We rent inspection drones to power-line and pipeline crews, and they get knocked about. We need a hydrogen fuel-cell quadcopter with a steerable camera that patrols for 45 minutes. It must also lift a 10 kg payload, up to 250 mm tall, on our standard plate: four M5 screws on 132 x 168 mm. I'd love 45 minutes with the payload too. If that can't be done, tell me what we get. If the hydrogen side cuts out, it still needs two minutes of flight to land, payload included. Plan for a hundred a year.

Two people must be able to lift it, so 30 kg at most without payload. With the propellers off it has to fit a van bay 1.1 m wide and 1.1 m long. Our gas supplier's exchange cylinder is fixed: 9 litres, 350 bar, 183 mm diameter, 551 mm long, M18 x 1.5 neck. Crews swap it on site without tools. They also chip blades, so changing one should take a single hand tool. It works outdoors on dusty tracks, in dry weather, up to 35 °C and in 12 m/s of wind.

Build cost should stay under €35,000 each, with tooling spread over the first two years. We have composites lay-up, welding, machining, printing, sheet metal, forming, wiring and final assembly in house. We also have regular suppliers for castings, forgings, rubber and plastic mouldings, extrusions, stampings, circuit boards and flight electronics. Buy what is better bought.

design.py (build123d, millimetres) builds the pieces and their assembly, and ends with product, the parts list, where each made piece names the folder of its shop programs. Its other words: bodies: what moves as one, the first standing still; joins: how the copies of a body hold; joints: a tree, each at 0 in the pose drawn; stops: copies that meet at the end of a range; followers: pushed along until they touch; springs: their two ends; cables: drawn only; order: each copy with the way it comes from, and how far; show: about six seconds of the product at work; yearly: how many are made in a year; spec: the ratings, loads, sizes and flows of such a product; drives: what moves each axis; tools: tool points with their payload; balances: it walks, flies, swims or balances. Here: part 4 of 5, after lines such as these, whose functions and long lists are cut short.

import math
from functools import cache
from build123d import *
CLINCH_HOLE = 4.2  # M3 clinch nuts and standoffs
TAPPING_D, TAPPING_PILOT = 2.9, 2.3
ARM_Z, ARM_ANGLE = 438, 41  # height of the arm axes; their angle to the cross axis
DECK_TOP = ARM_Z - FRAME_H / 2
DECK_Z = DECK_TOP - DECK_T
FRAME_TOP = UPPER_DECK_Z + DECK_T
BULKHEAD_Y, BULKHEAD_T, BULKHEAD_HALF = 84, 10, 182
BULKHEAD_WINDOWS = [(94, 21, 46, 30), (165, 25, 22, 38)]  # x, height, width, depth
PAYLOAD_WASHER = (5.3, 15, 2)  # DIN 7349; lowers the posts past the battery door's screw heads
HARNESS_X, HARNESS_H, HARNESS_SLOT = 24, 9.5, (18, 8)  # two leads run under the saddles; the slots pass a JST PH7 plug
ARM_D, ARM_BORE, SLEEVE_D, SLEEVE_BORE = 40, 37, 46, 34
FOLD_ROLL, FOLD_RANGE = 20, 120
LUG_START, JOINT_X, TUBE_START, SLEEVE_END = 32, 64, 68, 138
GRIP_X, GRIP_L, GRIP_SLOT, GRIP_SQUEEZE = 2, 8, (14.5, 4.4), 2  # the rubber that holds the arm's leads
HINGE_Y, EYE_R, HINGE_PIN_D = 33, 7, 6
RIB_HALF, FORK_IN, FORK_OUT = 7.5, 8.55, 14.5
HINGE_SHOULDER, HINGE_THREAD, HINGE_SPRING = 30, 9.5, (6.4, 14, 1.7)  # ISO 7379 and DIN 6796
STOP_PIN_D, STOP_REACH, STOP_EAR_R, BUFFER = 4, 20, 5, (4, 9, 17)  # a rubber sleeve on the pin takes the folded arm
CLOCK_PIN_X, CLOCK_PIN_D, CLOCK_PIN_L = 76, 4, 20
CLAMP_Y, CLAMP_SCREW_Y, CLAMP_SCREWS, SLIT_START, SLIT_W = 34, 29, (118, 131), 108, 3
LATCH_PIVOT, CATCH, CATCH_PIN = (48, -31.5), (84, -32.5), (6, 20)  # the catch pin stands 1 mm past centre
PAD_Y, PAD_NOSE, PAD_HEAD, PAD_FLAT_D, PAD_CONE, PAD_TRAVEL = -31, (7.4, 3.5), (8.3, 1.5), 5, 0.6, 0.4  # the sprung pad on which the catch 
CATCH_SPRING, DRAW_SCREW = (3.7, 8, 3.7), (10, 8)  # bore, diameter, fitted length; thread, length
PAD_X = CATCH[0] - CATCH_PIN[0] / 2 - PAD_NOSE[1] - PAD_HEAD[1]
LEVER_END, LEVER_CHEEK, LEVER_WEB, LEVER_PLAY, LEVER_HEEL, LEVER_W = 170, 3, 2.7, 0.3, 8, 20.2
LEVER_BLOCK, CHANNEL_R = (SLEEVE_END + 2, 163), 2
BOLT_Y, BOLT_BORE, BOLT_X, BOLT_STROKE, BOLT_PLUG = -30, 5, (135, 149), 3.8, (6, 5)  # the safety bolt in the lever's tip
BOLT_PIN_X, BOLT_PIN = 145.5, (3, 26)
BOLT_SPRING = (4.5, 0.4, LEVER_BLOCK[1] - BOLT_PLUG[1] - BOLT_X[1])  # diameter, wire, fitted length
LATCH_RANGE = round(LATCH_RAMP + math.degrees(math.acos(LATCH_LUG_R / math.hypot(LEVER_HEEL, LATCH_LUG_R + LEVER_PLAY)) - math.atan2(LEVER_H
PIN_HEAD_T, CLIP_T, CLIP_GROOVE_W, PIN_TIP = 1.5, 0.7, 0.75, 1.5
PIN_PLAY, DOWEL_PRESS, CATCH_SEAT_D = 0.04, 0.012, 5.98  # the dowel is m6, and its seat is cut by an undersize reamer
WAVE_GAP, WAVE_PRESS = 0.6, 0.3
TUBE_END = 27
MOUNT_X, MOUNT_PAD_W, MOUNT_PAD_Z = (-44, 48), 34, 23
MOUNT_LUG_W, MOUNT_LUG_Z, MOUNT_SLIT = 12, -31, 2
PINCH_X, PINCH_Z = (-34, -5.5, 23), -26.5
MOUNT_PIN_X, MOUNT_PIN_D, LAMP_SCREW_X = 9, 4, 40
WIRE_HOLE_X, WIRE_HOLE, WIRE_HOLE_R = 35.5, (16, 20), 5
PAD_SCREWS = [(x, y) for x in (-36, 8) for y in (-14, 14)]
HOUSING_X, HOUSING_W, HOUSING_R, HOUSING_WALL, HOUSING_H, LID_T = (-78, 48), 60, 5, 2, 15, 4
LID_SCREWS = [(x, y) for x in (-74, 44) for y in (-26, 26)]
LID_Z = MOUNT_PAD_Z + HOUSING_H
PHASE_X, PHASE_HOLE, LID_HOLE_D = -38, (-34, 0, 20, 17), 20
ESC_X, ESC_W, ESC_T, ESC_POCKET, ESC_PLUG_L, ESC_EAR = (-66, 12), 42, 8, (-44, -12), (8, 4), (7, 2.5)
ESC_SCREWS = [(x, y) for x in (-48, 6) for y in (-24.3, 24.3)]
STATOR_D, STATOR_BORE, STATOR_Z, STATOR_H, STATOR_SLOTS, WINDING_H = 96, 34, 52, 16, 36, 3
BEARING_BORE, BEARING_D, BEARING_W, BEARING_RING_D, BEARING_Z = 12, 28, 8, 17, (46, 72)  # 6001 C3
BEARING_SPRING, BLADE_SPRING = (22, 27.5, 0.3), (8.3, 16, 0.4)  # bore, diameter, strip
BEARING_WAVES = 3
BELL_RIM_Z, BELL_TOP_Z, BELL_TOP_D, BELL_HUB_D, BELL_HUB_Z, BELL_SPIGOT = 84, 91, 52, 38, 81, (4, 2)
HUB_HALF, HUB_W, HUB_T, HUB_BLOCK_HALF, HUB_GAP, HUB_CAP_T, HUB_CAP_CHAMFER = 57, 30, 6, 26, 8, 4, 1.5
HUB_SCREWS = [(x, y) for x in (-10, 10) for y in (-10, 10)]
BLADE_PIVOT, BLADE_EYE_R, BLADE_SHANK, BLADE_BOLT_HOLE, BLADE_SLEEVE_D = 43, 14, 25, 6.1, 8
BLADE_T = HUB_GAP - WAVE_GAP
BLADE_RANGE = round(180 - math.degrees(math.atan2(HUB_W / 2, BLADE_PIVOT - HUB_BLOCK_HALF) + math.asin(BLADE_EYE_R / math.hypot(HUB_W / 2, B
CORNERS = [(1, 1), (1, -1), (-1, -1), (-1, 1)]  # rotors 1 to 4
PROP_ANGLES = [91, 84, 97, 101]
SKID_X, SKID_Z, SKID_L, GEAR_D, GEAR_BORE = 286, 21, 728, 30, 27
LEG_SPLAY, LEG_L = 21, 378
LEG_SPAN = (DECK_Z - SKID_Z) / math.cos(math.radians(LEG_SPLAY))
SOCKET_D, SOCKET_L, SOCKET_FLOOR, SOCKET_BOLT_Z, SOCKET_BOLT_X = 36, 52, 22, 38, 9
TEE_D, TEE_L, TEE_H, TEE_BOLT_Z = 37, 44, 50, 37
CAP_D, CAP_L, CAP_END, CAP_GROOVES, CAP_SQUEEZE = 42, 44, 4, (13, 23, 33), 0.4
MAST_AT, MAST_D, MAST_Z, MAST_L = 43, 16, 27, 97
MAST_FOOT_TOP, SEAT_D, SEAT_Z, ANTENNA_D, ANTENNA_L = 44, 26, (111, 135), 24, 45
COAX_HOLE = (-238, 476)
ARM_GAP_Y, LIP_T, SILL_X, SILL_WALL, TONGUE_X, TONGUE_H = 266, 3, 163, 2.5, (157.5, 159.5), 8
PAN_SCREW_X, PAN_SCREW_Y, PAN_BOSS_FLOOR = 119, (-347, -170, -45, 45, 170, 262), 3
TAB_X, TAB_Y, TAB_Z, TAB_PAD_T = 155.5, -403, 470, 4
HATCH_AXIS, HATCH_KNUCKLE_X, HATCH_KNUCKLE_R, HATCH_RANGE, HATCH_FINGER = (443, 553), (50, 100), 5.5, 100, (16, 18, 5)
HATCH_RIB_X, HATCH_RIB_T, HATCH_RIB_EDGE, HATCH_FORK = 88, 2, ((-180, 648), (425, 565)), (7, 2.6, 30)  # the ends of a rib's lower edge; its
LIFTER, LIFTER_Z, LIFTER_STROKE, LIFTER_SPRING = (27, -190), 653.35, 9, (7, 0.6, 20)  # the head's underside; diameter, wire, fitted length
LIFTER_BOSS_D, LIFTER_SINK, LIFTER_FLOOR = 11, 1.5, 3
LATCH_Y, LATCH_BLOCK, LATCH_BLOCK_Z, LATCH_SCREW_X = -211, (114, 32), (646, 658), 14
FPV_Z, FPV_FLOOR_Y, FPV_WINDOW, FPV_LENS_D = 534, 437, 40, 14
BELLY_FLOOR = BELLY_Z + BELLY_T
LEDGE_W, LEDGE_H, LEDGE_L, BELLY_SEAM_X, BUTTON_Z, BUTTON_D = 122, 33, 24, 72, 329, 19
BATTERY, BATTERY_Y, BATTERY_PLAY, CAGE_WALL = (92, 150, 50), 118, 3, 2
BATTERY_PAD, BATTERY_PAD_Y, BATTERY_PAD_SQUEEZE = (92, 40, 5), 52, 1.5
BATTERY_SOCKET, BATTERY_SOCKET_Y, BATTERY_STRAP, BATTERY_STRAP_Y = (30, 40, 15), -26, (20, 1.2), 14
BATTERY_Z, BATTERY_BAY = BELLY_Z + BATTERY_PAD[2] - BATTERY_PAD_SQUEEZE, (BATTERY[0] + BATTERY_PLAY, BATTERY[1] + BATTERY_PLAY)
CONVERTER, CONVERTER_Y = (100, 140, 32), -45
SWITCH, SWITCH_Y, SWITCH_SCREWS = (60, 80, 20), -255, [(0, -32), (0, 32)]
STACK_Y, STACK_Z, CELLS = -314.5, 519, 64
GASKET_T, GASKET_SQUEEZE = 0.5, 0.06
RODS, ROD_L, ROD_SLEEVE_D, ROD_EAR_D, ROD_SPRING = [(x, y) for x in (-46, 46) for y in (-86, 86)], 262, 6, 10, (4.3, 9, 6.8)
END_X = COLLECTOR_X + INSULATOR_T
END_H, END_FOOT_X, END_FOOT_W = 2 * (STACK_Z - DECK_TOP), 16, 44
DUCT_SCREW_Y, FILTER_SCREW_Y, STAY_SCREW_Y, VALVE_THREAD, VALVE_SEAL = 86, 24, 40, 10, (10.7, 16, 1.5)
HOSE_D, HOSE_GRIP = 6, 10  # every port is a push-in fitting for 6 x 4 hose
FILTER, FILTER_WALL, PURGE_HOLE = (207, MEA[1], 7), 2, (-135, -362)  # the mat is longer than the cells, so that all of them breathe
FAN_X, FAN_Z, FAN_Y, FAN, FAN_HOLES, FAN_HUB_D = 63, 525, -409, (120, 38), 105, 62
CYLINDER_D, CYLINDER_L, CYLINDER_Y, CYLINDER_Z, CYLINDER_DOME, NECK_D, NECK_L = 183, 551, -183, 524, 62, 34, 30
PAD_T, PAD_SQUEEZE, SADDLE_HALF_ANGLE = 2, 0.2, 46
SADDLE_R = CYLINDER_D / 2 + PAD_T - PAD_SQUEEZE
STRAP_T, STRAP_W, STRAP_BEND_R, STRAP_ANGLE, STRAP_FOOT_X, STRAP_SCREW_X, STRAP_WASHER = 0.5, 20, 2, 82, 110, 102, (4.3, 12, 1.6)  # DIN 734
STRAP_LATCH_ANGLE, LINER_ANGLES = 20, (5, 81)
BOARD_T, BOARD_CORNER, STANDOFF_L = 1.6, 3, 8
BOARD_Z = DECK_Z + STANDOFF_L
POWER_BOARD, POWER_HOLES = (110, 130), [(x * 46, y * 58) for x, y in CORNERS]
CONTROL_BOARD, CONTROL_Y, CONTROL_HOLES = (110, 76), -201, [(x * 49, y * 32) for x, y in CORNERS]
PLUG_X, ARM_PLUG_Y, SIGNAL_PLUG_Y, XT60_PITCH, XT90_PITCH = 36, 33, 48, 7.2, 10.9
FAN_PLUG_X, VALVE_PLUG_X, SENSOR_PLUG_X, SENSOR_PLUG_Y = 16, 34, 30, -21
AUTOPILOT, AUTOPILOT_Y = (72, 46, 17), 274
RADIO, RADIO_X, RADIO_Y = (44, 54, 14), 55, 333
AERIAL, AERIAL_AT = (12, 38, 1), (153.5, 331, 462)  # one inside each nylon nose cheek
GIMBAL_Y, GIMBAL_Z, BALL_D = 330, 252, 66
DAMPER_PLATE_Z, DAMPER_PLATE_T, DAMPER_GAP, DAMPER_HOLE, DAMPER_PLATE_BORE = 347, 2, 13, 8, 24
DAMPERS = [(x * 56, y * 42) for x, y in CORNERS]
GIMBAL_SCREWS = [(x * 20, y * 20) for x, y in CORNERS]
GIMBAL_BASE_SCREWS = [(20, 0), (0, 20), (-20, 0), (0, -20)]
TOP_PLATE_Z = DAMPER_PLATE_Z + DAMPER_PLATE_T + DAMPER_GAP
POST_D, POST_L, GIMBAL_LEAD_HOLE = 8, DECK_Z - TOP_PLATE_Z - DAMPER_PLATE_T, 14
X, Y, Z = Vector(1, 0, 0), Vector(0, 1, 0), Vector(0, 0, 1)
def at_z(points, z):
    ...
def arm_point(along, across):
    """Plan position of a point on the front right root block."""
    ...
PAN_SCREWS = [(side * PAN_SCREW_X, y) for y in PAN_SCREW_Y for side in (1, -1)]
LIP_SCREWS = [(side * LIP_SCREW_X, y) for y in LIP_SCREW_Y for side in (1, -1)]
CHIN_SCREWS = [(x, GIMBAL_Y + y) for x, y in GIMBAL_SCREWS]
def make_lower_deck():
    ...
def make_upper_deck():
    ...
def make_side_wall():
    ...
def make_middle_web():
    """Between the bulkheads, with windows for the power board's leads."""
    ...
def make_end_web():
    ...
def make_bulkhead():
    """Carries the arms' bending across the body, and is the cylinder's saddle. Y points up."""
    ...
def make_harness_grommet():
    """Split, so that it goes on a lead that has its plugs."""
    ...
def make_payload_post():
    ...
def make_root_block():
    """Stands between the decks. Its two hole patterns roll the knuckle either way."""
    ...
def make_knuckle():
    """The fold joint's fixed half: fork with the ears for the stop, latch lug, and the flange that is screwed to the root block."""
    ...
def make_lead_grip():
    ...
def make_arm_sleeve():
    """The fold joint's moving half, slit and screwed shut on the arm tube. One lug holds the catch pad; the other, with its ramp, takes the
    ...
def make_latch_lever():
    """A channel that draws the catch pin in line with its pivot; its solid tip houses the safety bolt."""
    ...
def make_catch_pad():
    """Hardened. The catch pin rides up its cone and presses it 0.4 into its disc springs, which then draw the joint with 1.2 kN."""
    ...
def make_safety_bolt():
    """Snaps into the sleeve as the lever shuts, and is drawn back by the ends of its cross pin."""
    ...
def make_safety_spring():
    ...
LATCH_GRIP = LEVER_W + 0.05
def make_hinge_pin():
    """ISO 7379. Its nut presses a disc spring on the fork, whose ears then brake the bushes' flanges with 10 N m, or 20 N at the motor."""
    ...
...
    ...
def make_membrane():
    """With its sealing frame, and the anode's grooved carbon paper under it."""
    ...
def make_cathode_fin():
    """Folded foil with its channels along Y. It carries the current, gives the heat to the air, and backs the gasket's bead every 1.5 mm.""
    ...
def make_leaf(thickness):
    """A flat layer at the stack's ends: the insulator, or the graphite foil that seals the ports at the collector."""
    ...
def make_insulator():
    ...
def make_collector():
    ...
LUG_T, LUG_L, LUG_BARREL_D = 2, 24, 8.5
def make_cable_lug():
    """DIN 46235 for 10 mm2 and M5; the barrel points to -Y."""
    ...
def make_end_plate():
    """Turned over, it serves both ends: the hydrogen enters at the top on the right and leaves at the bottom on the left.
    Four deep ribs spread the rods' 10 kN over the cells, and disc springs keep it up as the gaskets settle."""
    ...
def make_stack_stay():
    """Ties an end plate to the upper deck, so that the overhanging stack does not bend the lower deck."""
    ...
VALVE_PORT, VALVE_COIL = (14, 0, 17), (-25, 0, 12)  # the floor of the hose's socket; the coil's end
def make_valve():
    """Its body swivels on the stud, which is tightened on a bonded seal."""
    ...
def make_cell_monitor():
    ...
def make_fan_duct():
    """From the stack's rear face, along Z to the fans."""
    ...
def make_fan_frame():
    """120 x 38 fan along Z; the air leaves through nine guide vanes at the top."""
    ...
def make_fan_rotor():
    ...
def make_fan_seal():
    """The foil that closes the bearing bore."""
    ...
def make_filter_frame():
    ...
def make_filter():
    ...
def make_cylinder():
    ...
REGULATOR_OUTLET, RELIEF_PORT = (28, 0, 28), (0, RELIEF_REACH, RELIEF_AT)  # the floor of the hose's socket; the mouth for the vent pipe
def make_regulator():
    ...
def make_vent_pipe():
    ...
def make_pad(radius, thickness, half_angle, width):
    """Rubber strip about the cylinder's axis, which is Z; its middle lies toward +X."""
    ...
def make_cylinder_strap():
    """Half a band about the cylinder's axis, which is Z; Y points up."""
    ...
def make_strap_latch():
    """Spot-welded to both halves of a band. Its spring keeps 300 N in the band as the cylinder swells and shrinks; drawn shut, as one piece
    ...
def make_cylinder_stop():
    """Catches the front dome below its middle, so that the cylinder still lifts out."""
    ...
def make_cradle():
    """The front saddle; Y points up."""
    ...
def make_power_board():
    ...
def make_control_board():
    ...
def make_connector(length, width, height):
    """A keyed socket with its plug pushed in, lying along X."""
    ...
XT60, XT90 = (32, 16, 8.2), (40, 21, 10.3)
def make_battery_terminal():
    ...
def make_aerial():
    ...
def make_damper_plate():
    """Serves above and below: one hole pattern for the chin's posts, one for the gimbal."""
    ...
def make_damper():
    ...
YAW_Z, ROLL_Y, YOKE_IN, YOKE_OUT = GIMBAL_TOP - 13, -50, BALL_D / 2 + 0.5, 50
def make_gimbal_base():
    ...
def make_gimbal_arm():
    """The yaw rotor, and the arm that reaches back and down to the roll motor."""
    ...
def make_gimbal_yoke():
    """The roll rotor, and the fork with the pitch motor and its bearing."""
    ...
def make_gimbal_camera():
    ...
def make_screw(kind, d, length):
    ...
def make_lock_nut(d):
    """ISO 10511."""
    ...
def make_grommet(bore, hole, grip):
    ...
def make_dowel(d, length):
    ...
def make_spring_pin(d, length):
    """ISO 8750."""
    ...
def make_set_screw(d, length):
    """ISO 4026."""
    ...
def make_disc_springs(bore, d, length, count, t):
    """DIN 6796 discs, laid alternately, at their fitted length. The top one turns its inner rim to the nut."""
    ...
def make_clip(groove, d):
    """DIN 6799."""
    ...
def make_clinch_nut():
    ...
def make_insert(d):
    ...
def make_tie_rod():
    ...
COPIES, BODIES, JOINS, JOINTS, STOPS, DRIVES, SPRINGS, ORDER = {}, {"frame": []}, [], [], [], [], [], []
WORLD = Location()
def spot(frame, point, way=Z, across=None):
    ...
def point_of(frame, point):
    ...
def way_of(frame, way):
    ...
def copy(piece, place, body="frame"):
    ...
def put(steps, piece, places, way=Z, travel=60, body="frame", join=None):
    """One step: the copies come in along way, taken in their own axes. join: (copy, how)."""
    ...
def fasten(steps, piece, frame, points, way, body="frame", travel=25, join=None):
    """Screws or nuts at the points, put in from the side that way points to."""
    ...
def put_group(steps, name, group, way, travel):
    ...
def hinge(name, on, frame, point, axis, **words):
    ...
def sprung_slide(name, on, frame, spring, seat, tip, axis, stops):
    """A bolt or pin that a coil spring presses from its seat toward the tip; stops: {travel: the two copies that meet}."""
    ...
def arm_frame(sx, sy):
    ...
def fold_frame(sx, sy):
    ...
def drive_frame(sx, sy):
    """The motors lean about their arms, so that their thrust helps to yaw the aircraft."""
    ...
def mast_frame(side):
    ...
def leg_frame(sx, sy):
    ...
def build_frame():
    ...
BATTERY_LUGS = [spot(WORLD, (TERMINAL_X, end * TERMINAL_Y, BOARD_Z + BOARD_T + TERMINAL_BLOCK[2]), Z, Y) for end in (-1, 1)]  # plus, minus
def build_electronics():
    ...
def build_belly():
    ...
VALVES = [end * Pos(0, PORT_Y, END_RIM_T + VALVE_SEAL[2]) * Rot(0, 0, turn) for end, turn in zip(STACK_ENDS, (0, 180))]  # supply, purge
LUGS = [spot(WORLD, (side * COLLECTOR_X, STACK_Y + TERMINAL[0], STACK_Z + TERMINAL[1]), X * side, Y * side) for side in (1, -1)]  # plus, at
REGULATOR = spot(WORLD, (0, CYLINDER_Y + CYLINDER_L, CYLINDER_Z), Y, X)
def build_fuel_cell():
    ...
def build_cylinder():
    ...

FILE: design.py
def build_motor(k, drive, arm):
    rotor, motor, bell = f"rotor {k}", [], []
    base = put(motor, "Motor base", drive, body=arm)
    stator = put(motor, "Stator", drive, Z, 40, arm, (base, "glue"))
    shaft = f"Motor shaft-{k}"
    for z, way in zip(BEARING_Z, (-Z, Z)):
        rings = [copy("Bearing outer ring", drive * Pos(0, 0, z), arm), copy("Bearing inner ring", drive * Pos(0, 0, z), rotor)]
        motor.append({"put": rings, "from": way_of(drive, way), "travel": 20})
        JOINS.append([rings[1], shaft, "press"])
        if way == -Z:
            JOINS.append([rings[0], base, "press"])
            put(motor, "Bearing spacer", drive * Pos(0, 0, z + BEARING_W), Z, 40, rotor)
            put(motor, "Bearing spring", drive * Pos(0, 0, BEARING_Z[1] - WAVE_GAP), Z, 20, arm)
    cup = put(bell, "Motor bell", drive * Rot(0, 0, PROP_ANGLES[k - 1]), body=rotor)
    put(bell, "Motor shaft", drive, Z, 55, rotor, (cup, "press"))
    ring = put(bell, "Magnet ring", drive, -Z, 40, rotor, (cup, "press"))
    put_group(motor, f"bell {k}", bell, way_of(drive, Z), 50)
    put(motor, "Shaft washer", drive * Pos(0, 0, BEARING_Z[0] - SHAFT_WASHER[2]), -Z, 15, rotor)
    fasten(motor, "Button screw M5x10", drive, [(0, 0, BEARING_Z[0] - SHAFT_WASHER[2])], -Z, rotor)
    put(motor, "Controller lid", drive * Pos(0, 0, LID_Z), -Z, 20, arm)
    fasten(motor, "Countersunk screw M4x10", drive, at_z(MOTOR_SCREWS, LID_Z), -Z, arm)
    put(motor, "Speed controller", drive * Pos(0, 0, LID_Z), -Z, 20, arm)
    fasten(motor, "Button screw M3x6", drive, at_z(ESC_SCREWS, LID_Z - ESC_EAR[1]), -Z, arm)
    hinge(rotor, arm, drive, (0, 0, BEARING_Z[1]), Z * (1 if k % 2 else -1))
    DRIVES.append({"joint": rotor, "by": [stator, ring], "rated": 4, "peak": 6, "speed": 3700 * 6})  # 110 rpm/V: 0.087 N m/A at 46 and 69 A; 140 N of thrust at top speed
    return motor

def build_arm(k, sx, sy):
    arm, lever, fold, drive, steps, lamp = f"arm {k}", f"lever {k}", fold_frame(sx, sy), drive_frame(sx, sy), [], []
    up = -sx * sy  # which way of the hinge's axis points upward
    sleeve = put(steps, "Arm sleeve", fold, body=arm)
    bushes = [fasten(steps, "Hinge bush", fold, [(JOINT_X, HINGE_Y, way * RIB_HALF)], Z * way, arm, join=(sleeve, "press")) for way in (1, -1)]
    put(steps, "Catch pad", spot(fold, (PAD_X, PAD_Y, 0), X), -Z, 25, arm)
    put(steps, "Catch spring", spot(fold, (PAD_X - CATCH_SPRING[2], PAD_Y, 0), X), -Z, 25, arm)
    fasten(steps, "Set screw", fold, [(PAD_X - CATCH_SPRING[2] - DRAW_SCREW[1], PAD_Y, 0)], -X, arm, 15)
    tube = put(steps, "Arm tube", spot(drive, (TUBE_END - ARM_L, 0, 0), X, -Z), Z, 80, arm, (sleeve, "glue"))
    JOINS.append([tube, sleeve, "clamp"])
    fasten(steps, "Sleeve pin", fold, [(CLOCK_PIN_X, ARM_BORE / 2 - 0.5, 0)], Y, arm, 30, (sleeve, "press"))
    fasten(steps, "Cap screw M4x16", fold, [(x, CLAMP_SCREW_Y, RIB_HALF) for x in CLAMP_SCREWS], Z, arm)
    mount = put(steps, "Motor mount", drive, X, 80, arm, (tube, "clamp"))
    fasten(steps, "Mount pin", drive, [(MOUNT_PIN_X, -22.5, 0)], Y, arm, 50, (mount, "press"))
    fasten(steps, "Cap screw M3x12", drive, [(x, MOUNT_LUG_W / 2, PINCH_Z) for x in PINCH_X], Y, arm)
    housing = put(steps, "Controller housing", drive * Pos(0, 0, MOUNT_PAD_Z), Z, 20, arm)
    put(steps, "Wire grommet", drive * Pos(WIRE_HOLE_X, 0, MOUNT_PAD_Z + HOUSING_WALL), Z, 25, arm, (housing, "press"))
    fasten(steps, "Button screw M3x8", drive, at_z(PAD_SCREWS, MOUNT_PAD_Z + HOUSING_WALL), Z, arm)
    put_group(steps, f"motor {k}", build_motor(k, drive, arm), way_of(drive, Z), 30)
    fasten(steps, "Button screw M3x18", drive, at_z(LID_SCREWS, MOUNT_PAD_Z), -Z, arm)
    lens = put(lamp, "Lamp lens", drive * Pos(MOUNT_X[1], 0, 0), body=arm)
    put(lamp, "Lamp module", spot(drive, (MOUNT_X[1] - 1 - BOARD_T, 0, 0), X), -Z, 20, arm, (lens, "glue"))
    put_group(steps, f"lamp {k}", lamp, way_of(drive, X), 20)
    for side in (1, -1):
        fasten(steps, "Tapping screw", drive, [(LAMP_SCREW_X, side * SLEEVE_D / 2, 0)], Y * side, arm)
    put_group(ORDER, f"whole {arm}", steps, way_of(fold, X), 30)
    fasten(ORDER, "Hinge pin", fold, [(JOINT_X, HINGE_Y, up * FORK_OUT)], Z * up, travel=40)
    for piece, z in (("Hinge spring", FORK_OUT), ("Lock nut M5", FORK_OUT + HINGE_SPRING[2])):
        fasten(ORDER, piece, fold, [(JOINT_X, HINGE_Y, -up * z)], Z * -up, travel=15)
    knuckle, handle = f"Knuckle-{k}", build_lever(k, fold, up, sleeve)
    opened = {f"safety {k}": BOLT_STROKE, lever: LATCH_RANGE, f"rotor {k}": sx * sy * (180 - PROP_ANGLES[k - 1])}
    hinge(arm, "frame", fold, (JOINT_X, HINGE_Y, 0), Z, range=[0, FOLD_RANGE], holds_by=[bushes[0], knuckle], after=opened)
    JOINTS.append(JOINTS.pop(-4))  # the rotor rides on the arm
    STOPS.extend({"joint": joint, "at": at, "between": pair} for joint, at, pair in (
        (lever, 0, [handle, sleeve]), (lever, LATCH_RANGE, [handle, knuckle]), (arm, 0, [sleeve, knuckle]), (arm, FOLD_RANGE, [sleeve, f"Stop buffer-{k}"])))


def build_lever(k, fold, up, sleeve):
    lever, safety, steps, along = f"lever {k}", f"safety {k}", [], lambda x: (x, BOLT_Y, 0)
    handle = put(steps, "Latch lever", fold, body=lever)
    put(steps, "Catch pin", fold * Pos(*CATCH, -CATCH_PIN[1] / 2), Z, 30, lever, (handle, "press"))
    put_group(ORDER, f"whole {lever}", steps, way_of(fold, -Y), 20)
    fasten(ORDER, "Latch pin", fold, [(*LATCH_PIVOT, up * LEVER_W / 2)], Z * up, travel=30)
    put(ORDER, "Latch clip", spot(fold, (*LATCH_PIVOT, up * (LEVER_W / 2 - LATCH_GRIP - 0.02)), Z * -up, Y), -X, 15)
    bolt = put(ORDER, "Safety bolt", spot(fold, along(BOLT_X[0]), X, Z), Z, 40, safety)
    pin = put(ORDER, "Safety pin", fold * Pos(BOLT_PIN_X, BOLT_Y, -BOLT_PIN[1] / 2), Z * up, 30, safety, (bolt, "press"))
    spring = put(ORDER, "Safety spring", spot(fold, along(BOLT_X[1]), X), Z, 25, lever)
    fasten(ORDER, "Spring plug", fold, [along(LEVER_BLOCK[1])], X, lever, 15)
    hinge(lever, "frame", fold, (*LATCH_PIVOT, 0), -Z, range=[0, LATCH_RANGE], holds_by=[bolt, sleeve], after={safety: BOLT_STROKE})
    sprung_slide(safety, lever, fold, spring, along(BOLT_X[1] + BOLT_SPRING[2]), along(BOLT_X[1]), X, {0: [pin, handle], BOLT_STROKE: [pin, handle]})
    return handle


def build_propeller(k, sx, sy):
    rotor, frame = f"rotor {k}", drive_frame(sx, sy) * Rot(0, 0, PROP_ANGLES[k - 1]) * Pos(0, 0, BELL_TOP_Z)
    hub, top = put(ORDER, "Propeller hub", frame, Z, 20, rotor), HUB_T + HUB_GAP + HUB_CAP_T
    for letter, turn in (("a", 0), ("b", 180)):
        name, eye = f"blade {k}{letter}", frame * Rot(0, 0, turn) * Pos(BLADE_PIVOT, 0, HUB_T)
        put(ORDER, "Blade sleeve", eye, Z, 20, rotor)
        blade = put(ORDER, "Anticlockwise blade" if sx * sy > 0 else "Clockwise blade", eye, Z, 30, name)
        spring = put(ORDER, "Blade spring", eye * Pos(0, 0, BLADE_T), Z, 10, rotor)
        hinge(name, rotor, eye, (0, 0, BLADE_T / 2), Z, range=[-BLADE_RANGE, BLADE_RANGE], holds_by=[spring, blade])
        STOPS.extend({"joint": name, "at": way * BLADE_RANGE, "between": [blade, hub]} for way in (1, -1))
    put(ORDER, "Propeller cap", frame * Pos(0, 0, HUB_T + HUB_GAP), Z, 20, rotor)
    fasten(ORDER, "Countersunk screw M4x25", frame, at_z(HUB_SCREWS, top), Z, rotor, 30)
    fasten(ORDER, "Cap screw M6x18", frame, at_z(BLADE_BOLTS, top), Z, rotor)


def build_lower_shell():
    nose = []
    chin = put(nose, "Chin panel", WORLD)
    for side, hand in ((1, "Right"), (-1, "Left")):
        put(ORDER, f"{hand} tail cheek", WORLD, -Z, 180)
        put(ORDER, f"{hand} fairing", WORLD, -Z.rotate(Axis.Y, -side * LEG_SPLAY), 90)
        cheek = put(nose, f"{hand} nose cheek", WORLD, Vector(0, -1, 1).normalized(), 80, join=(chin, "glue"))
        put(nose, "Radio antenna", spot(WORLD, (side * AERIAL_AT[0], *AERIAL_AT[1:]), X * -side, Y), Z, 15, join=(cheek, "glue"))
    lip = put(nose, "Lower lip", WORLD, Y, 200, join=(chin, "glue"))
    JOINS.extend([lip, f"{hand} nose cheek-1", "glue"] for hand in ("Right", "Left"))
    put_group(ORDER, "chin", nose, -Z, 180)
    fasten(ORDER, "Button screw M3x8", WORLD, at_z(PAN_SCREWS, DECK_Z - PAN_BOSS_FLOOR), -Z, travel=50)
    put(ORDER, "Tail bezel", WORLD, -Y, 60)
    for side in (1, -1):
        fasten(ORDER, "Tapping screw", WORLD, [(side * (TAB_X + TAB_PAD_T), TAB_Y, TAB_Z)], X * side)


def build_landing_gear():
    for sx in (1, -1):
        tees = []
        for sy in (1, -1):
            leg = leg_frame(sx, sy)
            foot = leg * Pos(0, 0, -LEG_SPAN)
            tube = put(ORDER, "Leg tube", foot * Pos(0, 0, LEG_FOOT_Z), -Z, 40)
            tees.append(put(ORDER, "Skid tee", foot, -Z, 40, join=(tube, "glue")))
            for frame, z, half in ((leg, -SOCKET_BOLT_Z, SOCKET_D / 2), (foot, TEE_BOLT_Z, TEE_D / 2)):
                fasten(ORDER, "Cap screw M4x45", frame, [(0, sx * sy * half, z)], Y * sx * sy, travel=50)
                fasten(ORDER, "Lock nut M4", frame, [(0, -sx * sy * half, z)], Y * -sx * sy, travel=15)
        skid = fasten(ORDER, "Skid tube", WORLD, [(sx * SKID_X, -SKID_L / 2, SKID_Z)], Y, travel=500)
        JOINS.extend([skid, tee, "glue"] for tee in tees)
        for end in (1, -1):
            put(ORDER, "Skid cap", spot(WORLD, (sx * SKID_X, end * (SKID_L / 2 + CAP_END), SKID_Z), Y * -end), -Z, 50, join=(skid, "press"))


LEAK_SENSOR, LEAK_SENSOR_X = (12, 24, 10), 44.5


def build_upper_shell():
    shell, front, latch = [], [], Pos(0, LATCH_Y, LATCH_BLOCK_Z[0])
    cowl = put(shell, "Cowl", WORLD)
    for piece in ("Right sill", "Left sill"):
        put(shell, piece, [WORLD, Rot(0, 0, 180)], -Z, 20, join=(cowl, "glue"))
    plate = put(shell, "Latch seat", WORLD, Z, 20, join=(cowl, "glue"))
    put(shell, "Upper lip", WORLD, Y, 200, join=(cowl, "glue"))
    lifter = Pos(*LIFTER, LIFTER_Z)
    spring = put(shell, "Lifter spring", lifter * Pos(0, 0, -LIFTER_SPRING[2]), Z, 25)
    pin = put(shell, "Hatch lifter", lifter, Z, 40, "hatch lifter")
    clip = put(shell, "Latch clip", lifter * Pos(0, 0, -LIFTER_GRIP - CLIP_T - 0.02), -X, 12, "hatch lifter")
    sprung_slide("hatch lifter", "frame", lifter, spring, (0, 0, -LIFTER_SPRING[2]), (0, 0, 0), Z, {-LIFTER_SINK: [pin, plate], LIFTER_STROKE: [clip, plate]})
    panel = put(front, "Nose panel", WORLD)
    put(front, "Pilot camera", spot(WORLD, (0, FPV_FLOOR_Y - 3, FPV_Z), Y, X), -Z, 20, join=(panel, "glue"))
    leaf = copy("Hatch hinge", WORLD, "hatch")
    front.append({"put": [leaf], "path": [[0, -4, 4], [0, 0, 40]]})
    for side in (1, -1):
        knuckle = spot(WORLD, (side * HATCH_KNUCKLE_X[0], *HATCH_AXIS), X * side)
        brake = [copy("Hatch pin", knuckle), copy("Hinge barrel", knuckle, "hatch")]
        front.append({"put": brake, "from": [side, 0, 0], "travel": 80})
        JOINS.extend([[brake[0], panel, "glue"], [brake[1], leaf, "glue"]])
    put_group(shell, "front", front, Y, 60)
    JOINS.append([panel, cowl, "glue"])
    ribs = [put(shell, "Hatch rib", spot(WORLD, (x - HATCH_RIB_T / 2, 0, 0), X, Y), Y, 60, "hatch", (leaf, "glue")) for x in (HATCH_RIB_X, -HATCH_RIB_X)]
    hatch = put(shell, "Hatch", WORLD, Z, 110, "hatch", (leaf, "glue"))
    JOINS.extend([rib, hatch, "glue"] for rib in ribs)
    shell.append({"put": [copy("Latch body", latch), copy("Latch knob", latch, "hatch latch")], "from": [0, 0, -1], "travel": 30})
    fasten(shell, "Tapping screw", latch, [(side * LATCH_SCREW_X, 0, -2) for side in (1, -1)], -Z)
    put(shell, "Latch wing", latch, Z, 20, "hatch latch", ("Latch knob-1", "glue"))
    keeper = copy("Hatch keeper", WORLD, "hatch")
    shell.append({"put": [keeper], "path": [[0, 12, 0], [0, 0, -60]]})
    JOINS.append([keeper, hatch, "glue"])
    put(shell, "Leak sensor", latch * Pos(LEAK_SENSOR_X, 0, -LEAK_SENSOR[2]), -Z, 30, join=(plate, "glue"))
    put_group(ORDER, "upper shell", shell, Z, 200)
    fasten(ORDER, "Button screw M3x8", WORLD, at_z(LIP_SCREWS, FRAME_TOP + LIP_T), Z)
    for side in (1, -1):
        mast = mast_frame(side)
        foot = put(ORDER, "Mast foot", mast, Z, 30)
        fasten(ORDER, "Button screw M4x8", mast, [(0, 0, MAST_Z)], Z)
        tube = put(ORDER, "Mast tube", mast * Pos(0, 0, MAST_Z), Z, 30, join=(foot, "glue"))
        seat = put(ORDER, "Antenna seat", mast, Z, 30, join=(tube, "glue"))
        put(ORDER, "Antenna jack", mast * Pos(0, 0, SEAT_Z[1]), Z, 20, join=(seat, "glue"))
        put(ORDER, "Antenna", mast * Pos(0, 0, SEAT_Z[1]), Z, 20)
    hinge("hatch latch", "frame", latch, (0, 0, 5), Z, range=[0, 90], holds_by=["Latch body-1", "Latch knob-1"])
    hinge("hatch", "frame", WORLD, (0, *HATCH_AXIS), -X, range=[0, HATCH_RANGE], after={"hatch latch": 90}, holds_by=brake)
    STOPS.extend([{"joint": "hatch", "at": 0, "between": [hatch, cowl]}, {"joint": "hatch", "at": HATCH_RANGE, "between": [leaf, panel]}])


def build_gimbal():
    centre, plan, pod = Pos(0, GIMBAL_Y, GIMBAL_Z), Pos(0, GIMBAL_Y), []
    put(ORDER, "Gimbal post", [Pos(x, y, DECK_Z - POST_L) for x, y in CHIN_SCREWS], -Z, 60)
    upper = put(ORDER, "Damper plate", plan * Pos(0, 0, TOP_PLATE_Z), -Z, 20)
    put(ORDER, "Gimbal grommet", plan * Pos(0, 0, TOP_PLATE_Z), -Z, 10, join=(upper, "snap"))
    fasten(ORDER, "Cap screw M3x55", plan, at_z(GIMBAL_SCREWS, TOP_PLATE_Z), -Z, travel=60)
    put(ORDER, "Damper", [plan * Pos(x, y, TOP_PLATE_Z - DAMPER_GAP) for x, y in DAMPERS], -Z, 20, join=(upper, "snap"))
    bodies = ["frame", "gimbal yaw", "gimbal roll", "gimbal pitch"]
    parts = [copy(piece, centre, body) for piece, body in zip(("Gimbal base", "Gimbal arm", "Gimbal yoke", "Gimbal camera"), bodies)]
    pod.append({"put": parts})
    lower = put(pod, "Damper plate", plan * Pos(0, 0, DAMPER_PLATE_Z), Z, 20)
    fasten(pod, "Button screw M3x8", plan, at_z(GIMBAL_BASE_SCREWS, DAMPER_PLATE_Z + DAMPER_PLATE_T), Z)
    put_group(ORDER, "gimbal", pod, -Z, 30)
    JOINS.extend([f"Damper-{k}", lower, "snap"] for k in range(1, len(DAMPERS) + 1))
    for k, (point, axis, limits) in enumerate((((0, 0, YAW_Z), Z, [-150, 150]), ((0, ROLL_Y, 0), Y, [-45, 45]), ((0, 0, 0), X, [-90, 30]))):
        hinge(bodies[k + 1], bodies[k], centre, point, axis, range=limits)
        DRIVES.append({"joint": bodies[k + 1], "by": parts[k:k + 2], "rated": 0.15, "peak": 0.3, "speed": 90})


build_frame()
build_electronics()
build_belly()
build_fuel_cell()
build_cylinder()
for number, corner in enumerate(CORNERS, 1):
    build_arm(number, *corner)
build_lower_shell()
build_landing_gear()
build_upper_shell()
build_gimbal()
for number, corner in enumerate(CORNERS, 1):
    build_propeller(number, *corner)


def copies(piece, shape):
    return [place * shape for place in COPIES[piece]]


if __name__ == "__main__":
    assembly = Compound(children=[
        *copies("Lower deck", make_lower_deck()),  # Lower deck
        *copies("Clinch nut", make_clinch_nut()),  # Clinch nut
        *copies("Standoff", make_ring(3, CLINCH_HOLE, STANDOFF_L)),  # Standoff
        *copies("Cradle", make_cradle()),  # Cradle
        *copies("Tapping screw", make_screw("TAPPING", TAPPING_D, 9.5)),  # Tapping screw
        *copies("Root block", make_root_block()),  # Root block
        *copies("Knuckle", make_knuckle()),  # Knuckle
        *copies("Cap screw M4x16", make_screw("ISO4762", 4, 16)),  # Cap screw M4x16
        *copies("Stop buffer", make_ring(*BUFFER)),  # Stop buffer
        *copies("Stop pin", make_spring_pin(STOP_PIN_D, 28)),  # Stop pin
        *copies("Lead grip", make_lead_grip()),  # Lead grip
        *copies("Button screw M4x10", make_screw("ISO7380", 4, 10)),  # Button screw M4x10
        *copies("Bulkhead", make_bulkhead()),  # Bulkhead
        *copies("Harness grommet", make_harness_grommet()),  # Harness grommet
        *copies("Side wall", make_side_wall()),  # Side wall
        *copies("Middle web", make_middle_web()),  # Middle web
        *copies("End web", make_end_web()),  # End web
        *copies("Upper deck", make_upper_deck()),  # Upper deck
        *copies("Payload washer", make_ring(*PAYLOAD_WASHER)),  # Payload washer
        *copies("Payload post", make_payload_post()),  # Payload post
        *copies("Stack stay", make_stack_stay()),  # Stack stay
        *copies("Leg socket", make_leg_socket()),  # Leg socket
        *copies("Cap screw M5x65", make_screw("ISO4762", 5, 65)),  # Cap screw M5x65
        *copies("Power board", make_power_board()),  # Power board
        *copies("Arm connector", make_connector(*XT60)),  # Arm connector
        *copies("Supply connector", make_connector(*XT90)),  # Supply connector
        *copies("Battery terminal", make_battery_terminal()),  # Battery terminal
        *copies("Control board", make_control_board()),  # Control board
        *copies("Button screw M3x6", make_screw("ISO7380", 3, 6)),  # Button screw M3x6
        *copies("Autopilot", make_case(AUTOPILOT)),  # Autopilot
        *copies("Radio link", make_case(RADIO)),  # Radio link
        *copies("Satellite receiver", make_case(RADIO)),  # Satellite receiver
        *copies("Belly", make_belly()),  # Belly
        *copies("Battery cage", make_battery_cage()),  # Battery cage
        *copies("Insert M3", make_insert(3)),  # Insert M3
        *copies("Converter", make_converter()),  # Converter
        *copies("Main switch", make_case(SWITCH, SWITCH_SCREWS)),  # Main switch
        *copies("Belly rear cap", make_belly_rear_cap()),  # Belly rear cap
        *copies("Main button", make_main_button()),  # Main button
        *copies("Button nut", make_button_nut()),  # Button nut
        *copies("Belly front cap", make_belly_front_cap()),  # Belly front cap
        *copies("Battery", make_battery()),  # Battery
        *copies("Battery strap", make_battery_strap()),  # Battery strap
        *copies("Battery door", make_battery_door()),  # Battery door
        *copies("Battery pad", make_case(BATTERY_PAD)),  # Battery pad
        *copies("Button screw M3x8", make_screw("ISO7380", 3, 8)),  # Button screw M3x8
        *copies("End plate", make_end_plate()),  # End plate
        *copies("Insulator", make_insulator()),  # Insulator
        *copies("Collector", make_collector()),  # Collector
        *copies("Contact gasket", make_leaf(GASKET_T)),  # Contact gasket
        *copies("Bipolar plate", make_bipolar_plate()),  # Bipolar plate
        *copies("Cell gasket", make_cell_gasket()),  # Cell gasket
        *copies("Membrane", make_membrane()),  # Membrane
        *copies("Cathode fin", make_cathode_fin()),  # Cathode fin
        *copies("Rod sleeve", make_ring(4.2, ROD_SLEEVE_D, 2 * END_X)),  # Rod sleeve
        *copies("Tie rod", make_tie_rod()),  # Tie rod
        *copies("Washer M4", make_ring(4.3, 9, 0.8)),  # Washer M4
        *copies("Rod spring", make_disc_springs(*ROD_SPRING, 6, 1)),  # Rod spring
        *copies("Lock nut M4", make_lock_nut(4)),  # Lock nut M4
        *copies("Valve seal", make_ring(*VALVE_SEAL)),  # Valve seal
        *copies("Solenoid valve", make_valve()),  # Solenoid valve
        *copies("Cable lug", make_cable_lug()),  # Cable lug
        *copies("Button screw M5x10", make_screw("ISO7380", 5, 10)),  # Button screw M5x10
        *copies("Lock nut M5", make_lock_nut(5)),  # Lock nut M5
        *copies("Cell monitor", make_cell_monitor()),  # Cell monitor
        *copies("Filter", make_filter()),  # Filter
        *copies("Filter frame", make_filter_frame()),  # Filter frame
        *copies("Fan duct", make_fan_duct()),  # Fan duct
        *copies("Insert M4", make_insert(4)),  # Insert M4
        *copies("Fan frame", make_fan_frame()),  # Fan frame
        *copies("Fan rotor", make_fan_rotor()),  # Fan rotor
        *copies("Fan seal", make_fan_seal()),  # Fan seal
        *copies("Cap screw M4x45", make_screw("ISO4762", 4, 45)),  # Cap screw M4x45
        *copies("Button screw M4x8", make_screw("ISO7380", 4, 8)),  # Button screw M4x8
        *copies("Saddle pad", make_pad(SADDLE_R, PAD_T, SADDLE_HALF_ANGLE, BULKHEAD_T)),  # Saddle pad
        *copies("Cylinder stop", make_cylinder_stop()),  # Cylinder stop
        *copies("Cylinder", make_cylinder()),  # Cylinder
        *copies("Regulator", make_regulator()),  # Regulator
        *copies("Vent pipe", make_vent_pipe()),  # Vent pipe
        *copies("Strap latch", make_strap_latch()),  # Strap latch
        *copies("Cylinder strap", make_cylinder_strap()),  # Cylinder strap
        *copies("Strap liner", make_pad(SADDLE_R, PAD_T, (LINER_ANGLES[1] - LINER_ANGLES[0]) / 2, STRAP_W)),  # Strap liner
        *copies("Strap washer", make_ring(*STRAP_WASHER)),  # Strap washer
        *copies("Arm sleeve", make_arm_sleeve()),  # Arm sleeve
        *copies("Hinge bush", make_hinge_bush()),  # Hinge bush
        *copies("Catch pad", make_catch_pad()),  # Catch pad
        *copies("Catch spring", make_disc_springs(*CATCH_SPRING, 4, 0.8)),  # Catch spring
        *copies("Set screw", make_set_screw(*DRAW_SCREW)),  # Set screw
        *copies("Arm tube", make_arm_tube()),  # Arm tube
        *copies("Sleeve pin", make_spring_pin(CLOCK_PIN_D, CLOCK_PIN_L)),  # Sleeve pin
        *copies("Motor mount", make_motor_mount()),  # Motor mount
        *copies("Mount pin", make_spring_pin(MOUNT_PIN_D, 45)),  # Mount pin
        *copies("Cap screw M3x12", make_screw("ISO4762", 3, 12)),  # Cap screw M3x12
        *copies("Controller housing", make_controller_housing()),  # Controller housing
        *copies("Wire grommet", make_wire_grommet()),  # Wire grommet
        *copies("Motor base", make_motor_base()),  # Motor base
        *copies("Stator", make_stator()),  # Stator
        *copies("Bearing outer ring", make_ring(17.7, BEARING_D, BEARING_W)),  # Bearing outer ring
        *copies("Bearing inner ring", make_ring(BEARING_BORE, BEARING_RING_D, BEARING_W)),  # Bearing inner ring
        *copies("Bearing spacer", make_bearing_spacer()),  # Bearing spacer
        *copies("Bearing spring", make_wave_washer(*BEARING_SPRING, BEARING_WAVES)),  # Bearing spring
        *copies("Motor bell", make_motor_bell()),  # Motor bell
        *copies("Motor shaft", make_motor_shaft()),  # Motor shaft
        *copies("Magnet ring", make_magnet_ring()),  # Magnet ring
        *copies("Shaft washer", make_shaft_washer()),  # Shaft washer
        *copies("Controller lid", make_controller_lid()),  # Controller lid
        *copies("Countersunk screw M4x10", make_screw("ISO10642", 4, 10)),  # Countersunk screw M4x10
        *copies("Speed controller", make_speed_controller()),  # Speed controller
        *copies("Button screw M3x18", make_screw("ISO7380", 3, 18)),  # Button screw M3x18
        *copies("Lamp lens", make_lamp_lens()),  # Lamp lens
        *copies("Lamp module", make_lamp_module()),  # Lamp module
        *copies("Hinge pin", make_hinge_pin()),  # Hinge pin
        *copies("Hinge spring", make_disc_springs(*HINGE_SPRING, 1, 1.5)),  # Hinge spring
        *copies("Latch lever", make_latch_lever()),  # Latch lever
        *copies("Catch pin", make_dowel(CATCH_PIN[0] + DOWEL_PRESS, CATCH_PIN[1])),  # Catch pin
        *copies("Latch pin", make_clevis_pin(LATCH_GRIP)),  # Latch pin
        *copies("Latch clip", make_clip(4, 9)),  # Latch clip
        *copies("Safety bolt", make_safety_bolt()),  # Safety bolt
        *copies("Safety pin", make_spring_pin(*BOLT_PIN)),  # Safety pin
        *copies("Safety spring", make_safety_spring()),  # Safety spring
        *copies("Spring plug", make_set_screw(*BOLT_PLUG)),  # Spring plug
        *copies("Chin panel", make_chin_panel()),  # Chin panel
        *copies("Right tail cheek", make_right_tail_cheek()),  # Right tail cheek
        *copies("Right fairing", make_right_fairing()),  # Right fairing
        *copies("Right nose cheek", make_right_nose_cheek()),  # Right nose cheek
        *copies("Left tail cheek", make_left_tail_cheek()),  # Left tail cheek
        *copies("Left fairing", make_left_fairing()),  # Left fairing
        *copies("Left nose cheek", make_left_nose_cheek()),  # Left nose cheek
        *copies("Radio antenna", make_aerial()),  # Radio antenna
        *copies("Lower lip", make_lower_lip()),  # Lower lip
        *copies("Tail bezel", make_tail_bezel()),  # Tail bezel
        *copies("Leg tube", make_leg_tube()),  # Leg tube
        *copies("Skid tee", make_skid_tee()),  # Skid tee
        *copies("Skid tube", make_tube(GEAR_D, GEAR_BORE, SKID_L)),  # Skid tube
        *copies("Skid cap", make_skid_cap()),  # Skid cap
        *copies("Cowl", make_cowl()),  # Cowl
        *copies("Right sill", make_right_sill()),  # Right sill
        *copies("Left sill", make_left_sill()),  # Left sill
        *copies("Latch seat", make_latch_seat()),  # Latch seat
        *copies("Upper lip", make_upper_lip()),  # Upper lip
        *copies("Lifter spring", make_lifter_spring()),  # Lifter spring
        *copies("Hatch lifter", make_clevis_pin(LIFTER_GRIP)),  # Hatch lifter
        *copies("Nose panel", make_nose_panel()),  # Nose panel
        *copies("Pilot camera", make_pilot_camera()),  # Pilot camera
        *copies("Hatch hinge", make_hatch_hinge()),  # Hatch hinge
        *copies("Hatch pin", make_hatch_pin()),  # Hatch pin
        *copies("Hinge barrel", make_hinge_barrel()),  # Hinge barrel
        *copies("Hatch rib", make_hatch_rib()),  # Hatch rib
        *copies("Hatch", make_hatch()),  # Hatch
        *copies("Latch body", make_latch_body()),  # Latch body
        *copies("Latch knob", make_latch_knob()),  # Latch knob
        *copies("Latch wing", make_latch_wing()),  # Latch wing
        *copies("Hatch keeper", make_hatch_keeper()),  # Hatch keeper
        *copies("Leak sensor", make_case(LEAK_SENSOR)),  # Leak sensor
        *copies("Mast foot", make_mast_foot()),  # Mast foot
        *copies("Mast tube", make_tube(MAST_D, MAST_D - 2, MAST_L)),  # Mast tube
        *copies("Antenna seat", make_antenna_seat()),  # Antenna seat
        *copies("Antenna jack", make_antenna_jack()),  # Antenna jack
        *copies("Antenna", make_antenna()),  # Antenna
        *copies("Gimbal post", make_ring(3.2, POST_D, POST_L)),  # Gimbal post
        *copies("Damper plate", make_damper_plate()),  # Damper plate
        *copies("Gimbal grommet", make_grommet(16, DAMPER_PLATE_BORE, DAMPER_PLATE_T)),  # Gimbal grommet
        *copies("Cap screw M3x55", make_screw("ISO4762", 3, 55)),  # Cap screw M3x55
        *copies("Damper", make_damper()),  # Damper
        *copies("Gimbal base", make_gimbal_base()),  # Gimbal base
        *copies("Gimbal arm", make_gimbal_arm()),  # Gimbal arm
        *copies("Gimbal yoke", make_gimbal_yoke()),  # Gimbal yoke

        *copies("Gimbal camera", make_gimbal_camera()),  # Gimbal camera
        *copies("Propeller hub", make_propeller_hub()),  # Propeller hub
        *copies("Blade sleeve", make_ring(BLADE_BOLT_HOLE, BLADE_SLEEVE_D, HUB_GAP)),  # Blade sleeve
        *copies("Anticlockwise blade", make_blade(1)),  # Anticlockwise blade
        *copies("Blade spring", make_curved_washer(*BLADE_SPRING)),  # Blade spring
        *copies("Propeller cap", make_propeller_cap()),  # Propeller cap
        *copies("Countersunk screw M4x25", make_screw("ISO10642", 4, 25)),  # Countersunk screw M4x25
        *copies("Cap screw M6x18", make_screw("ISO4762", 6, 18)),  # Cap screw M6x18
        *copies("Clockwise blade", make_blade(-1)),  # Clockwise blade
    ])


# ---- Harness
RED, DARK, GREY, HOSE = "red rubber", "black rubber", "grey rubber", "blue plastic"
CABLES = []


def cable(d, finish, corners, bodies=None):
    """Straight runs between the corners, with bends of a little over three diameters."""
    points, bodies = [Vector(corner) for corner in corners], bodies or ["frame"] * len(corners)
    ways = [(b - a).normalized() for a, b in zip(points, points[1:])]
    through = [(bodies[0], points[0], ways[0])]
    for body, point, before, after in zip(bodies[1:], points[1:], ways, ways[1:]):
        reach = 3.3 * d * math.tan(math.radians(before.get_angle(after)) / 2)
        through += [(body, point - before * reach, before), (body, point + after * reach, after)] if reach > 1 else [(body, point, after)]
    through.append((bodies[-1], points[-1], ways[-1]))
    CABLES.append({"d": d, "finish": finish, "through": [[body, point_of(WORLD, point), way_of(WORLD, way)] for body, point, way in through]})


def mirrored(corners, sx, sy=1):
    return [(sx * x, sy * y, z) for x, y, z in corners]


PLUG_Z, HARNESS_Z, LANE = BOARD_Z + BOARD_T + 2.5, DECK_TOP + HARNESS_H, 5
CONTROL_REAR, CONTROL_FRONT = CONTROL_Y - CONTROL_BOARD[1] / 2, CONTROL_Y + CONTROL_BOARD[1] / 2
WINDOW_X, ESC_Z, ESC_PLUG_X = BULKHEAD_WINDOWS[0][0], LID_Z - ESC_T / 2, ESC_X[1] + ESC_PLUG_L[1]
SLACK = [(0, 0), (2 * GRIP_L, 0), (120, 0), *[(150 + 38 * k, ARM_BORE / 2 * (-1) ** k) for k in range(9)]]  # the leads lie in waves inside the arm, and give 75 mm when it folds


def wire_arm(k, sx, sy):
    arm, root, drive, hand = f"arm {k}", arm_frame(sx, sy), drive_frame(sx, sy), sx * sy
    plug_end, plug_z, riser = PLUG_X + XT60[0], BOARD_Z + BOARD_T + XT60[2] / 2, WIRE_HOLE_X - 1.5
    for d, finish, lane, start in ((4.5, DARK if hand > 0 else RED, -LANE, (plug_end, ARM_PLUG_Y - XT60_PITCH / 2, plug_z)), (4.5, RED if hand > 0 else DARK, 0, (plug_end, ARM_PLUG_Y + XT60_PITCH / 2, plug_z)),
                                   (3, GREY, LANE, (POWER_BOARD[0] / 2, SIGNAL_PLUG_Y, PLUG_Z))):
        inside = mirrored([start, (WINDOW_X - lane, start[1], plug_z), (WINDOW_X - lane, 110, ARM_Z - 8), (*arm_point(-85 - lane / 2, lane), ARM_Z)], sx, sy)
        tube = [point_of(root, (x, hand * lane, z)) for x, z in SLACK]
        foot = [point_of(drive, (x, hand * lane, z)) for x, z in ((-60, -10), (riser, -10), (riser, ESC_Z), (ESC_PLUG_X, ESC_Z))]
        cable(d, finish, inside + tube + foot, ["frame"] * (len(inside) + 2) + [arm] * (len(tube) + len(foot) - 2))
    for y in (-LANE, 0, LANE):
        cable(4.5, DARK, [point_of(drive, (x, y, z)) for x, z in ((PHASE_X, STATOR_Z - WINDING_H), (PHASE_X, ESC_Z), (ESC_POCKET[1] - ESC_PLUG_L[0], ESC_Z))], [arm] * 3)
    drop = WIRE_HOLE_X + 3
    lamp = [(ESC_PLUG_X, 2 * LANE, ESC_Z), (drop - 9, 2 * LANE, ESC_Z), (drop, 4, ESC_Z), (drop, 0, 0), (MOUNT_X[1] - 1 - BOARD_T, 0, 0)]
    cable(2, GREY, [point_of(drive, point) for point in lamp], [arm] * len(lamp))


def wire_supply():
    plug, turn_x, z, low = PLUG_X + XT90[0], PLUG_X + XT90[0] + 23, BOARD_Z + BOARD_T + XT90[2] / 2, BELLY_FLOOR + 12
    rear, pole = CONVERTER_Y - CONVERTER[1] / 2, XT90_PITCH / 2
    socket_y, high, prong = BATTERY_Y + BATTERY_SOCKET_Y - BATTERY_SOCKET[1] / 2, BATTERY_Z + BATTERY[2] + BATTERY_SOCKET[2] / 2, BATTERY_SOCKET[0] / 4
    barrel = lambda lug: point_of(lug, (0, -LUG_L, LUG_BARREL_D / 2))
    for side, finish, lug in zip((1, -1), (RED, DARK), LUGS):
        cable(6.5, finish, [barrel(lug), (*barrel(lug)[:2], 530), *mirrored([(70, -230, 470), (70, -230, 380), (25, -165, low), (25, rear, low)], side)])
        cable(6.5, finish, mirrored([(-CONVERTER[0] / 2, pole, low + 4), (-turn_x, pole, low + 4), (-turn_x, pole, z), (-plug, pole, z)], 1, side))
    # The battery's leads loop, so that it can be lowered through its door and unplugged.
    plus, minus = ([(turn_x, y, 385), (turn_x, y, top), (x, y, top)] for x, y, top in map(barrel, BATTERY_LUGS))
    cable(6.5, RED, [(-prong, socket_y, high), (-prong, 10, high), (-65, -45, high), (72, -110, high - 12), (72, -170, low), (72, SWITCH_Y + 15, low), (SWITCH[0] / 2, SWITCH_Y + 15, low)])
    cable(6.5, RED, [(SWITCH[0] / 2, SWITCH_Y - 15, low), (88, SWITCH_Y - 15, low + 10), (88, -45, 345), *plus])
    cable(6.5, DARK, [(prong, socket_y, high), (prong, 25, high), (80, 25, high + 8), (80, 125, high + 14), (90, 125, low + 12), (90, 55, low + 14), *minus])
    cable(4, GREY, [(0, socket_y, high), (0, 0, high), (-20, -60, high + 14), (-20, -190, 360), (-20, -190, low), (-20, SWITCH_Y + SWITCH[1] / 2, low)])  # cell taps and thermistor
    cable(4, GREY, [(0, BUTTON_Y + 22, BUTTON_Z), (0, SWITCH_Y - SWITCH[1] / 2, BUTTON_Z)])
    cable(3, GREY, [(0, SWITCH_Y + SWITCH[1] / 2, low - 4), (0, rear, low - 4)])
    cable(3, GREY, [(0, CONTROL_FRONT, PLUG_Z), (0, -140, PLUG_Z), (0, -140, low + 6), (0, rear, low + 6)])
    for x in (HARNESS_X, -HARNESS_X):
        cable(4, GREY, [(x, -POWER_BOARD[1] / 2, HARNESS_Z), (x, CONTROL_FRONT, HARNESS_Z)])
        cable(4, GREY, [(x, POWER_BOARD[1] / 2, HARNESS_Z), (x, AUTOPILOT_Y - AUTOPILOT[1] / 2, HARNESS_Z)])


def wire_fuel_cell():
    (supply_coil, supply), (purge_coil, purge) = ([point_of(valve, point) for point in (VALVE_COIL, VALVE_PORT)] for valve in VALVES)
    socket_y, socket_z, outlet = CONTROL_Y + SENSOR_PLUG_Y, BOARD_Z + BOARD_T + 6, point_of(REGULATOR, REGULATOR_OUTLET)
    cable(HOSE_D, HOSE, [outlet, (120, *outlet[1:]), (120, -130, CYLINDER_Z), (supply[0], -220, supply[2]), supply])
    cable(HOSE_D, HOSE, [purge, (*PURGE_HOLE, purge[2]), (*PURGE_HOLE, 401)])
    cable(3, GREY, [supply_coil, (supply_coil[0], -350, supply_coil[2]), (supply_coil[0], -350, PLUG_Z), (VALVE_PLUG_X, -350, PLUG_Z), (VALVE_PLUG_X, CONTROL_REAR, PLUG_Z)])
    cable(3, GREY, [purge_coil, (purge_coil[0], -282, purge_coil[2]), (-118, -270, 420), (-VALVE_PLUG_X, -262, PLUG_Z), (-VALVE_PLUG_X, CONTROL_REAR, PLUG_Z)])
    for side in (1, -1):
        cable(3.5, GREY, mirrored([(FAN_X, FAN_Y - 12, FAN_Z - FAN[0] / 2), (FAN_X, FAN_Y - 12, 440), (FAN_PLUG_X, -395, PLUG_Z), (FAN_PLUG_X, CONTROL_REAR, PLUG_Z)], side))
        cable(2.5, "white plastic", [(side * FAN_X + x, FAN_Y - FAN[1] - 1, FAN_Z - z) for x, z in ((26, 15), (58.5, 6))])  # from the fan's hub, across its vanes
    monitor_z, gauge = STACK_Z + END_H / 2 + 4, point_of(REGULATOR, (0, -34, 18))
    cable(3, GREY, [(0, STACK_Y + END_FOOT_X + 9, monitor_z), (0, socket_y, monitor_z), (0, socket_y, socket_z)])
    cable(2.5, GREY, [(LEAK_SENSOR_X, LATCH_Y, LATCH_BLOCK_Z[0] - LEAK_SENSOR[2]), (LEAK_SENSOR_X, LATCH_Y, 600), (SENSOR_PLUG_X, socket_y, 480), (SENSOR_PLUG_X, socket_y, socket_z)])
    cable(2.5, GREY, [gauge, (*gauge[:2], gauge[2] + 12), (-100, 370, 555), (-112, 300, CYLINDER_Z), (-112, -140, CYLINDER_Z), (-SENSOR_PLUG_X, socket_y, 480), (-SENSOR_PLUG_X, socket_y, socket_z)])


def wire_avionics():
    front, z, top = AUTOPILOT_Y + AUTOPILOT[1] / 2, DECK_TOP + 8, DECK_TOP + RADIO[2]
    cable(4, DARK, [(0, front, z), (0, GIMBAL_Y, z), (0, GIMBAL_Y, DAMPER_PLATE_Z)])
    cable(2.5, GREY, [(10, front, z + 3), (10, 380, z + 3), (0, FPV_FLOOR_Y - 11, 475), (0, FPV_FLOOR_Y - 11, FPV_Z - 9.5)])
    for side in (1, -1):
        cable(4, GREY, mirrored([(AUTOPILOT[0] / 2, AUTOPILOT_Y, z), (RADIO_X, AUTOPILOT_Y, z), (RADIO_X, RADIO_Y - RADIO[1] / 2, z)], side))
        mast, socket = mast_frame(side), (-RADIO_X + 12 * side, RADIO_Y + 18)
        drop = [point_of(mast, (-x, 0, COAX_Z)) for x in (5, 22)]
        inside = mirrored([(176, *COAX_HOLE), (142, *COAX_HOLE), (142, 270, COAX_HOLE[1])], side)
        cable(2.5, DARK, [*drop, *inside, (*socket, 448), (*socket, top)])
        jack, (x, y, height) = (RADIO_X + 12 * side, RADIO_Y - 10), AERIAL_AT
        cable(2, DARK, [*mirrored([(x - AERIAL[2], y, height), (x - 20, y, height), (100, jack[1], top + 13)], side), (*jack, top + 13), (*jack, top)])


# Rails, from source to load:
#   Stack, 41 V 80 A, which is 0.5 A on each of a cell's 160 cm2: two 10 mm2 leads from the collectors to the converter. The fans' 0.11 m3/s hold it 26 K over the air.
#   Bus, 48 V: the converter gives 66 A to the power board's XT90; hover takes 63 A at 24.2 kg, and what is left charges the battery; at 27.7 kg it takes 77 A and drains it.
#     The battery gives 117 A for seconds, or 183 A with the stack shut down, through its QS10 plug and the main switch to two M5 terminals.
#     The main switch holds its fuse and shunt, reads its cell taps and thermistor, lets at most 5 A back into it, and reports on CAN by way of the converter.
#     The button opens the main switch and, with its second pole, the converter's enable lead: both sources leave the bus, and the drives stop.
#     Each motor, at 24.2 kg empty: 15 A from the bus in hover, 23 A with the full payload, 45 A at peak; XT60, two 4 mm2 leads through the arm to its 80 A speed controller,
#     and three 4 mm2 phase leads with up to 69 A to the stator. In the fold joint the arm's leads wear a braided sleeve
#     Control board: 3 A through a 5 A fuse and the left rear harness lead; it feeds both 45 W fans, each through its own fuse and a four-core lead with speed and tachometer.
#   5 V 1 A, from the power board's own fused converter: the autopilot and the satellite receiver with its two coaxial leads, and nothing else.
#   12 V 3 A, from the control board, with a fuse for each branch: the hydrogen valves, each on a low-side switch; through the power board, each lamp (with CAN in
#     its arm's grey cable), the radio with its two coaxial leads, and the cameras with the gimbal, whose motors and encoders have their driver inside.
#   5 V 2 A, from the control board: its controller, the cell monitor, the leak and pressure sensors, and the autopilot's second input.
#   Hydrogen, 0.5 bar: a hose from the regulator to the supply valve, and one from the purge valve out under the tail. The relief device vents through its pipe under the chin.
for number, corner in enumerate(CORNERS, 1):
    wire_arm(number, *corner)
wire_supply()
wire_fuel_cell()
wire_avionics()

BLACK, BRIGHT, PEARL, GLOSS, NYLON = "#1b1c1f anodised", "aluminium", "#e4e6ea paint", "#15171b paint", "#1e1f22 plastic"
ALU, HARD_ALU, STEEL, CARBON = "aluminium 6061-T6", "aluminium 7075-T6", "stainless steel 303", "#222326 plastic"


def made(material, finish, *names, **words):
    return {name: {"folder": name.lower().replace(" ", "_"), "material": material, "finish": finish, **words} for name in names}


def bought(name, material, finish, grams, **words):
    return {"bought": name, "material": material, "finish": finish, "grams": grams, **words}


def female(d, pitch, starts, way, depth):
    return [{"male": False, "d": d, "pitch": pitch, "from": list(Vector(start)), "to": list(Vector(start) + way * depth)} for start in starts]


def male(d, pitch, length):
    return [{"male": True, "d": d, "pitch": pitch, "from": [0, 0, 0], "to": [0, 0, -length]}]


GIMBAL, FAN_NAME = "three-axis gimbal camera with brushless motors and magnetic encoders 12 V 6 W", "axial fan 120 x 38 with brushless motor 48 V 45 W, ball bearings and tachometer"
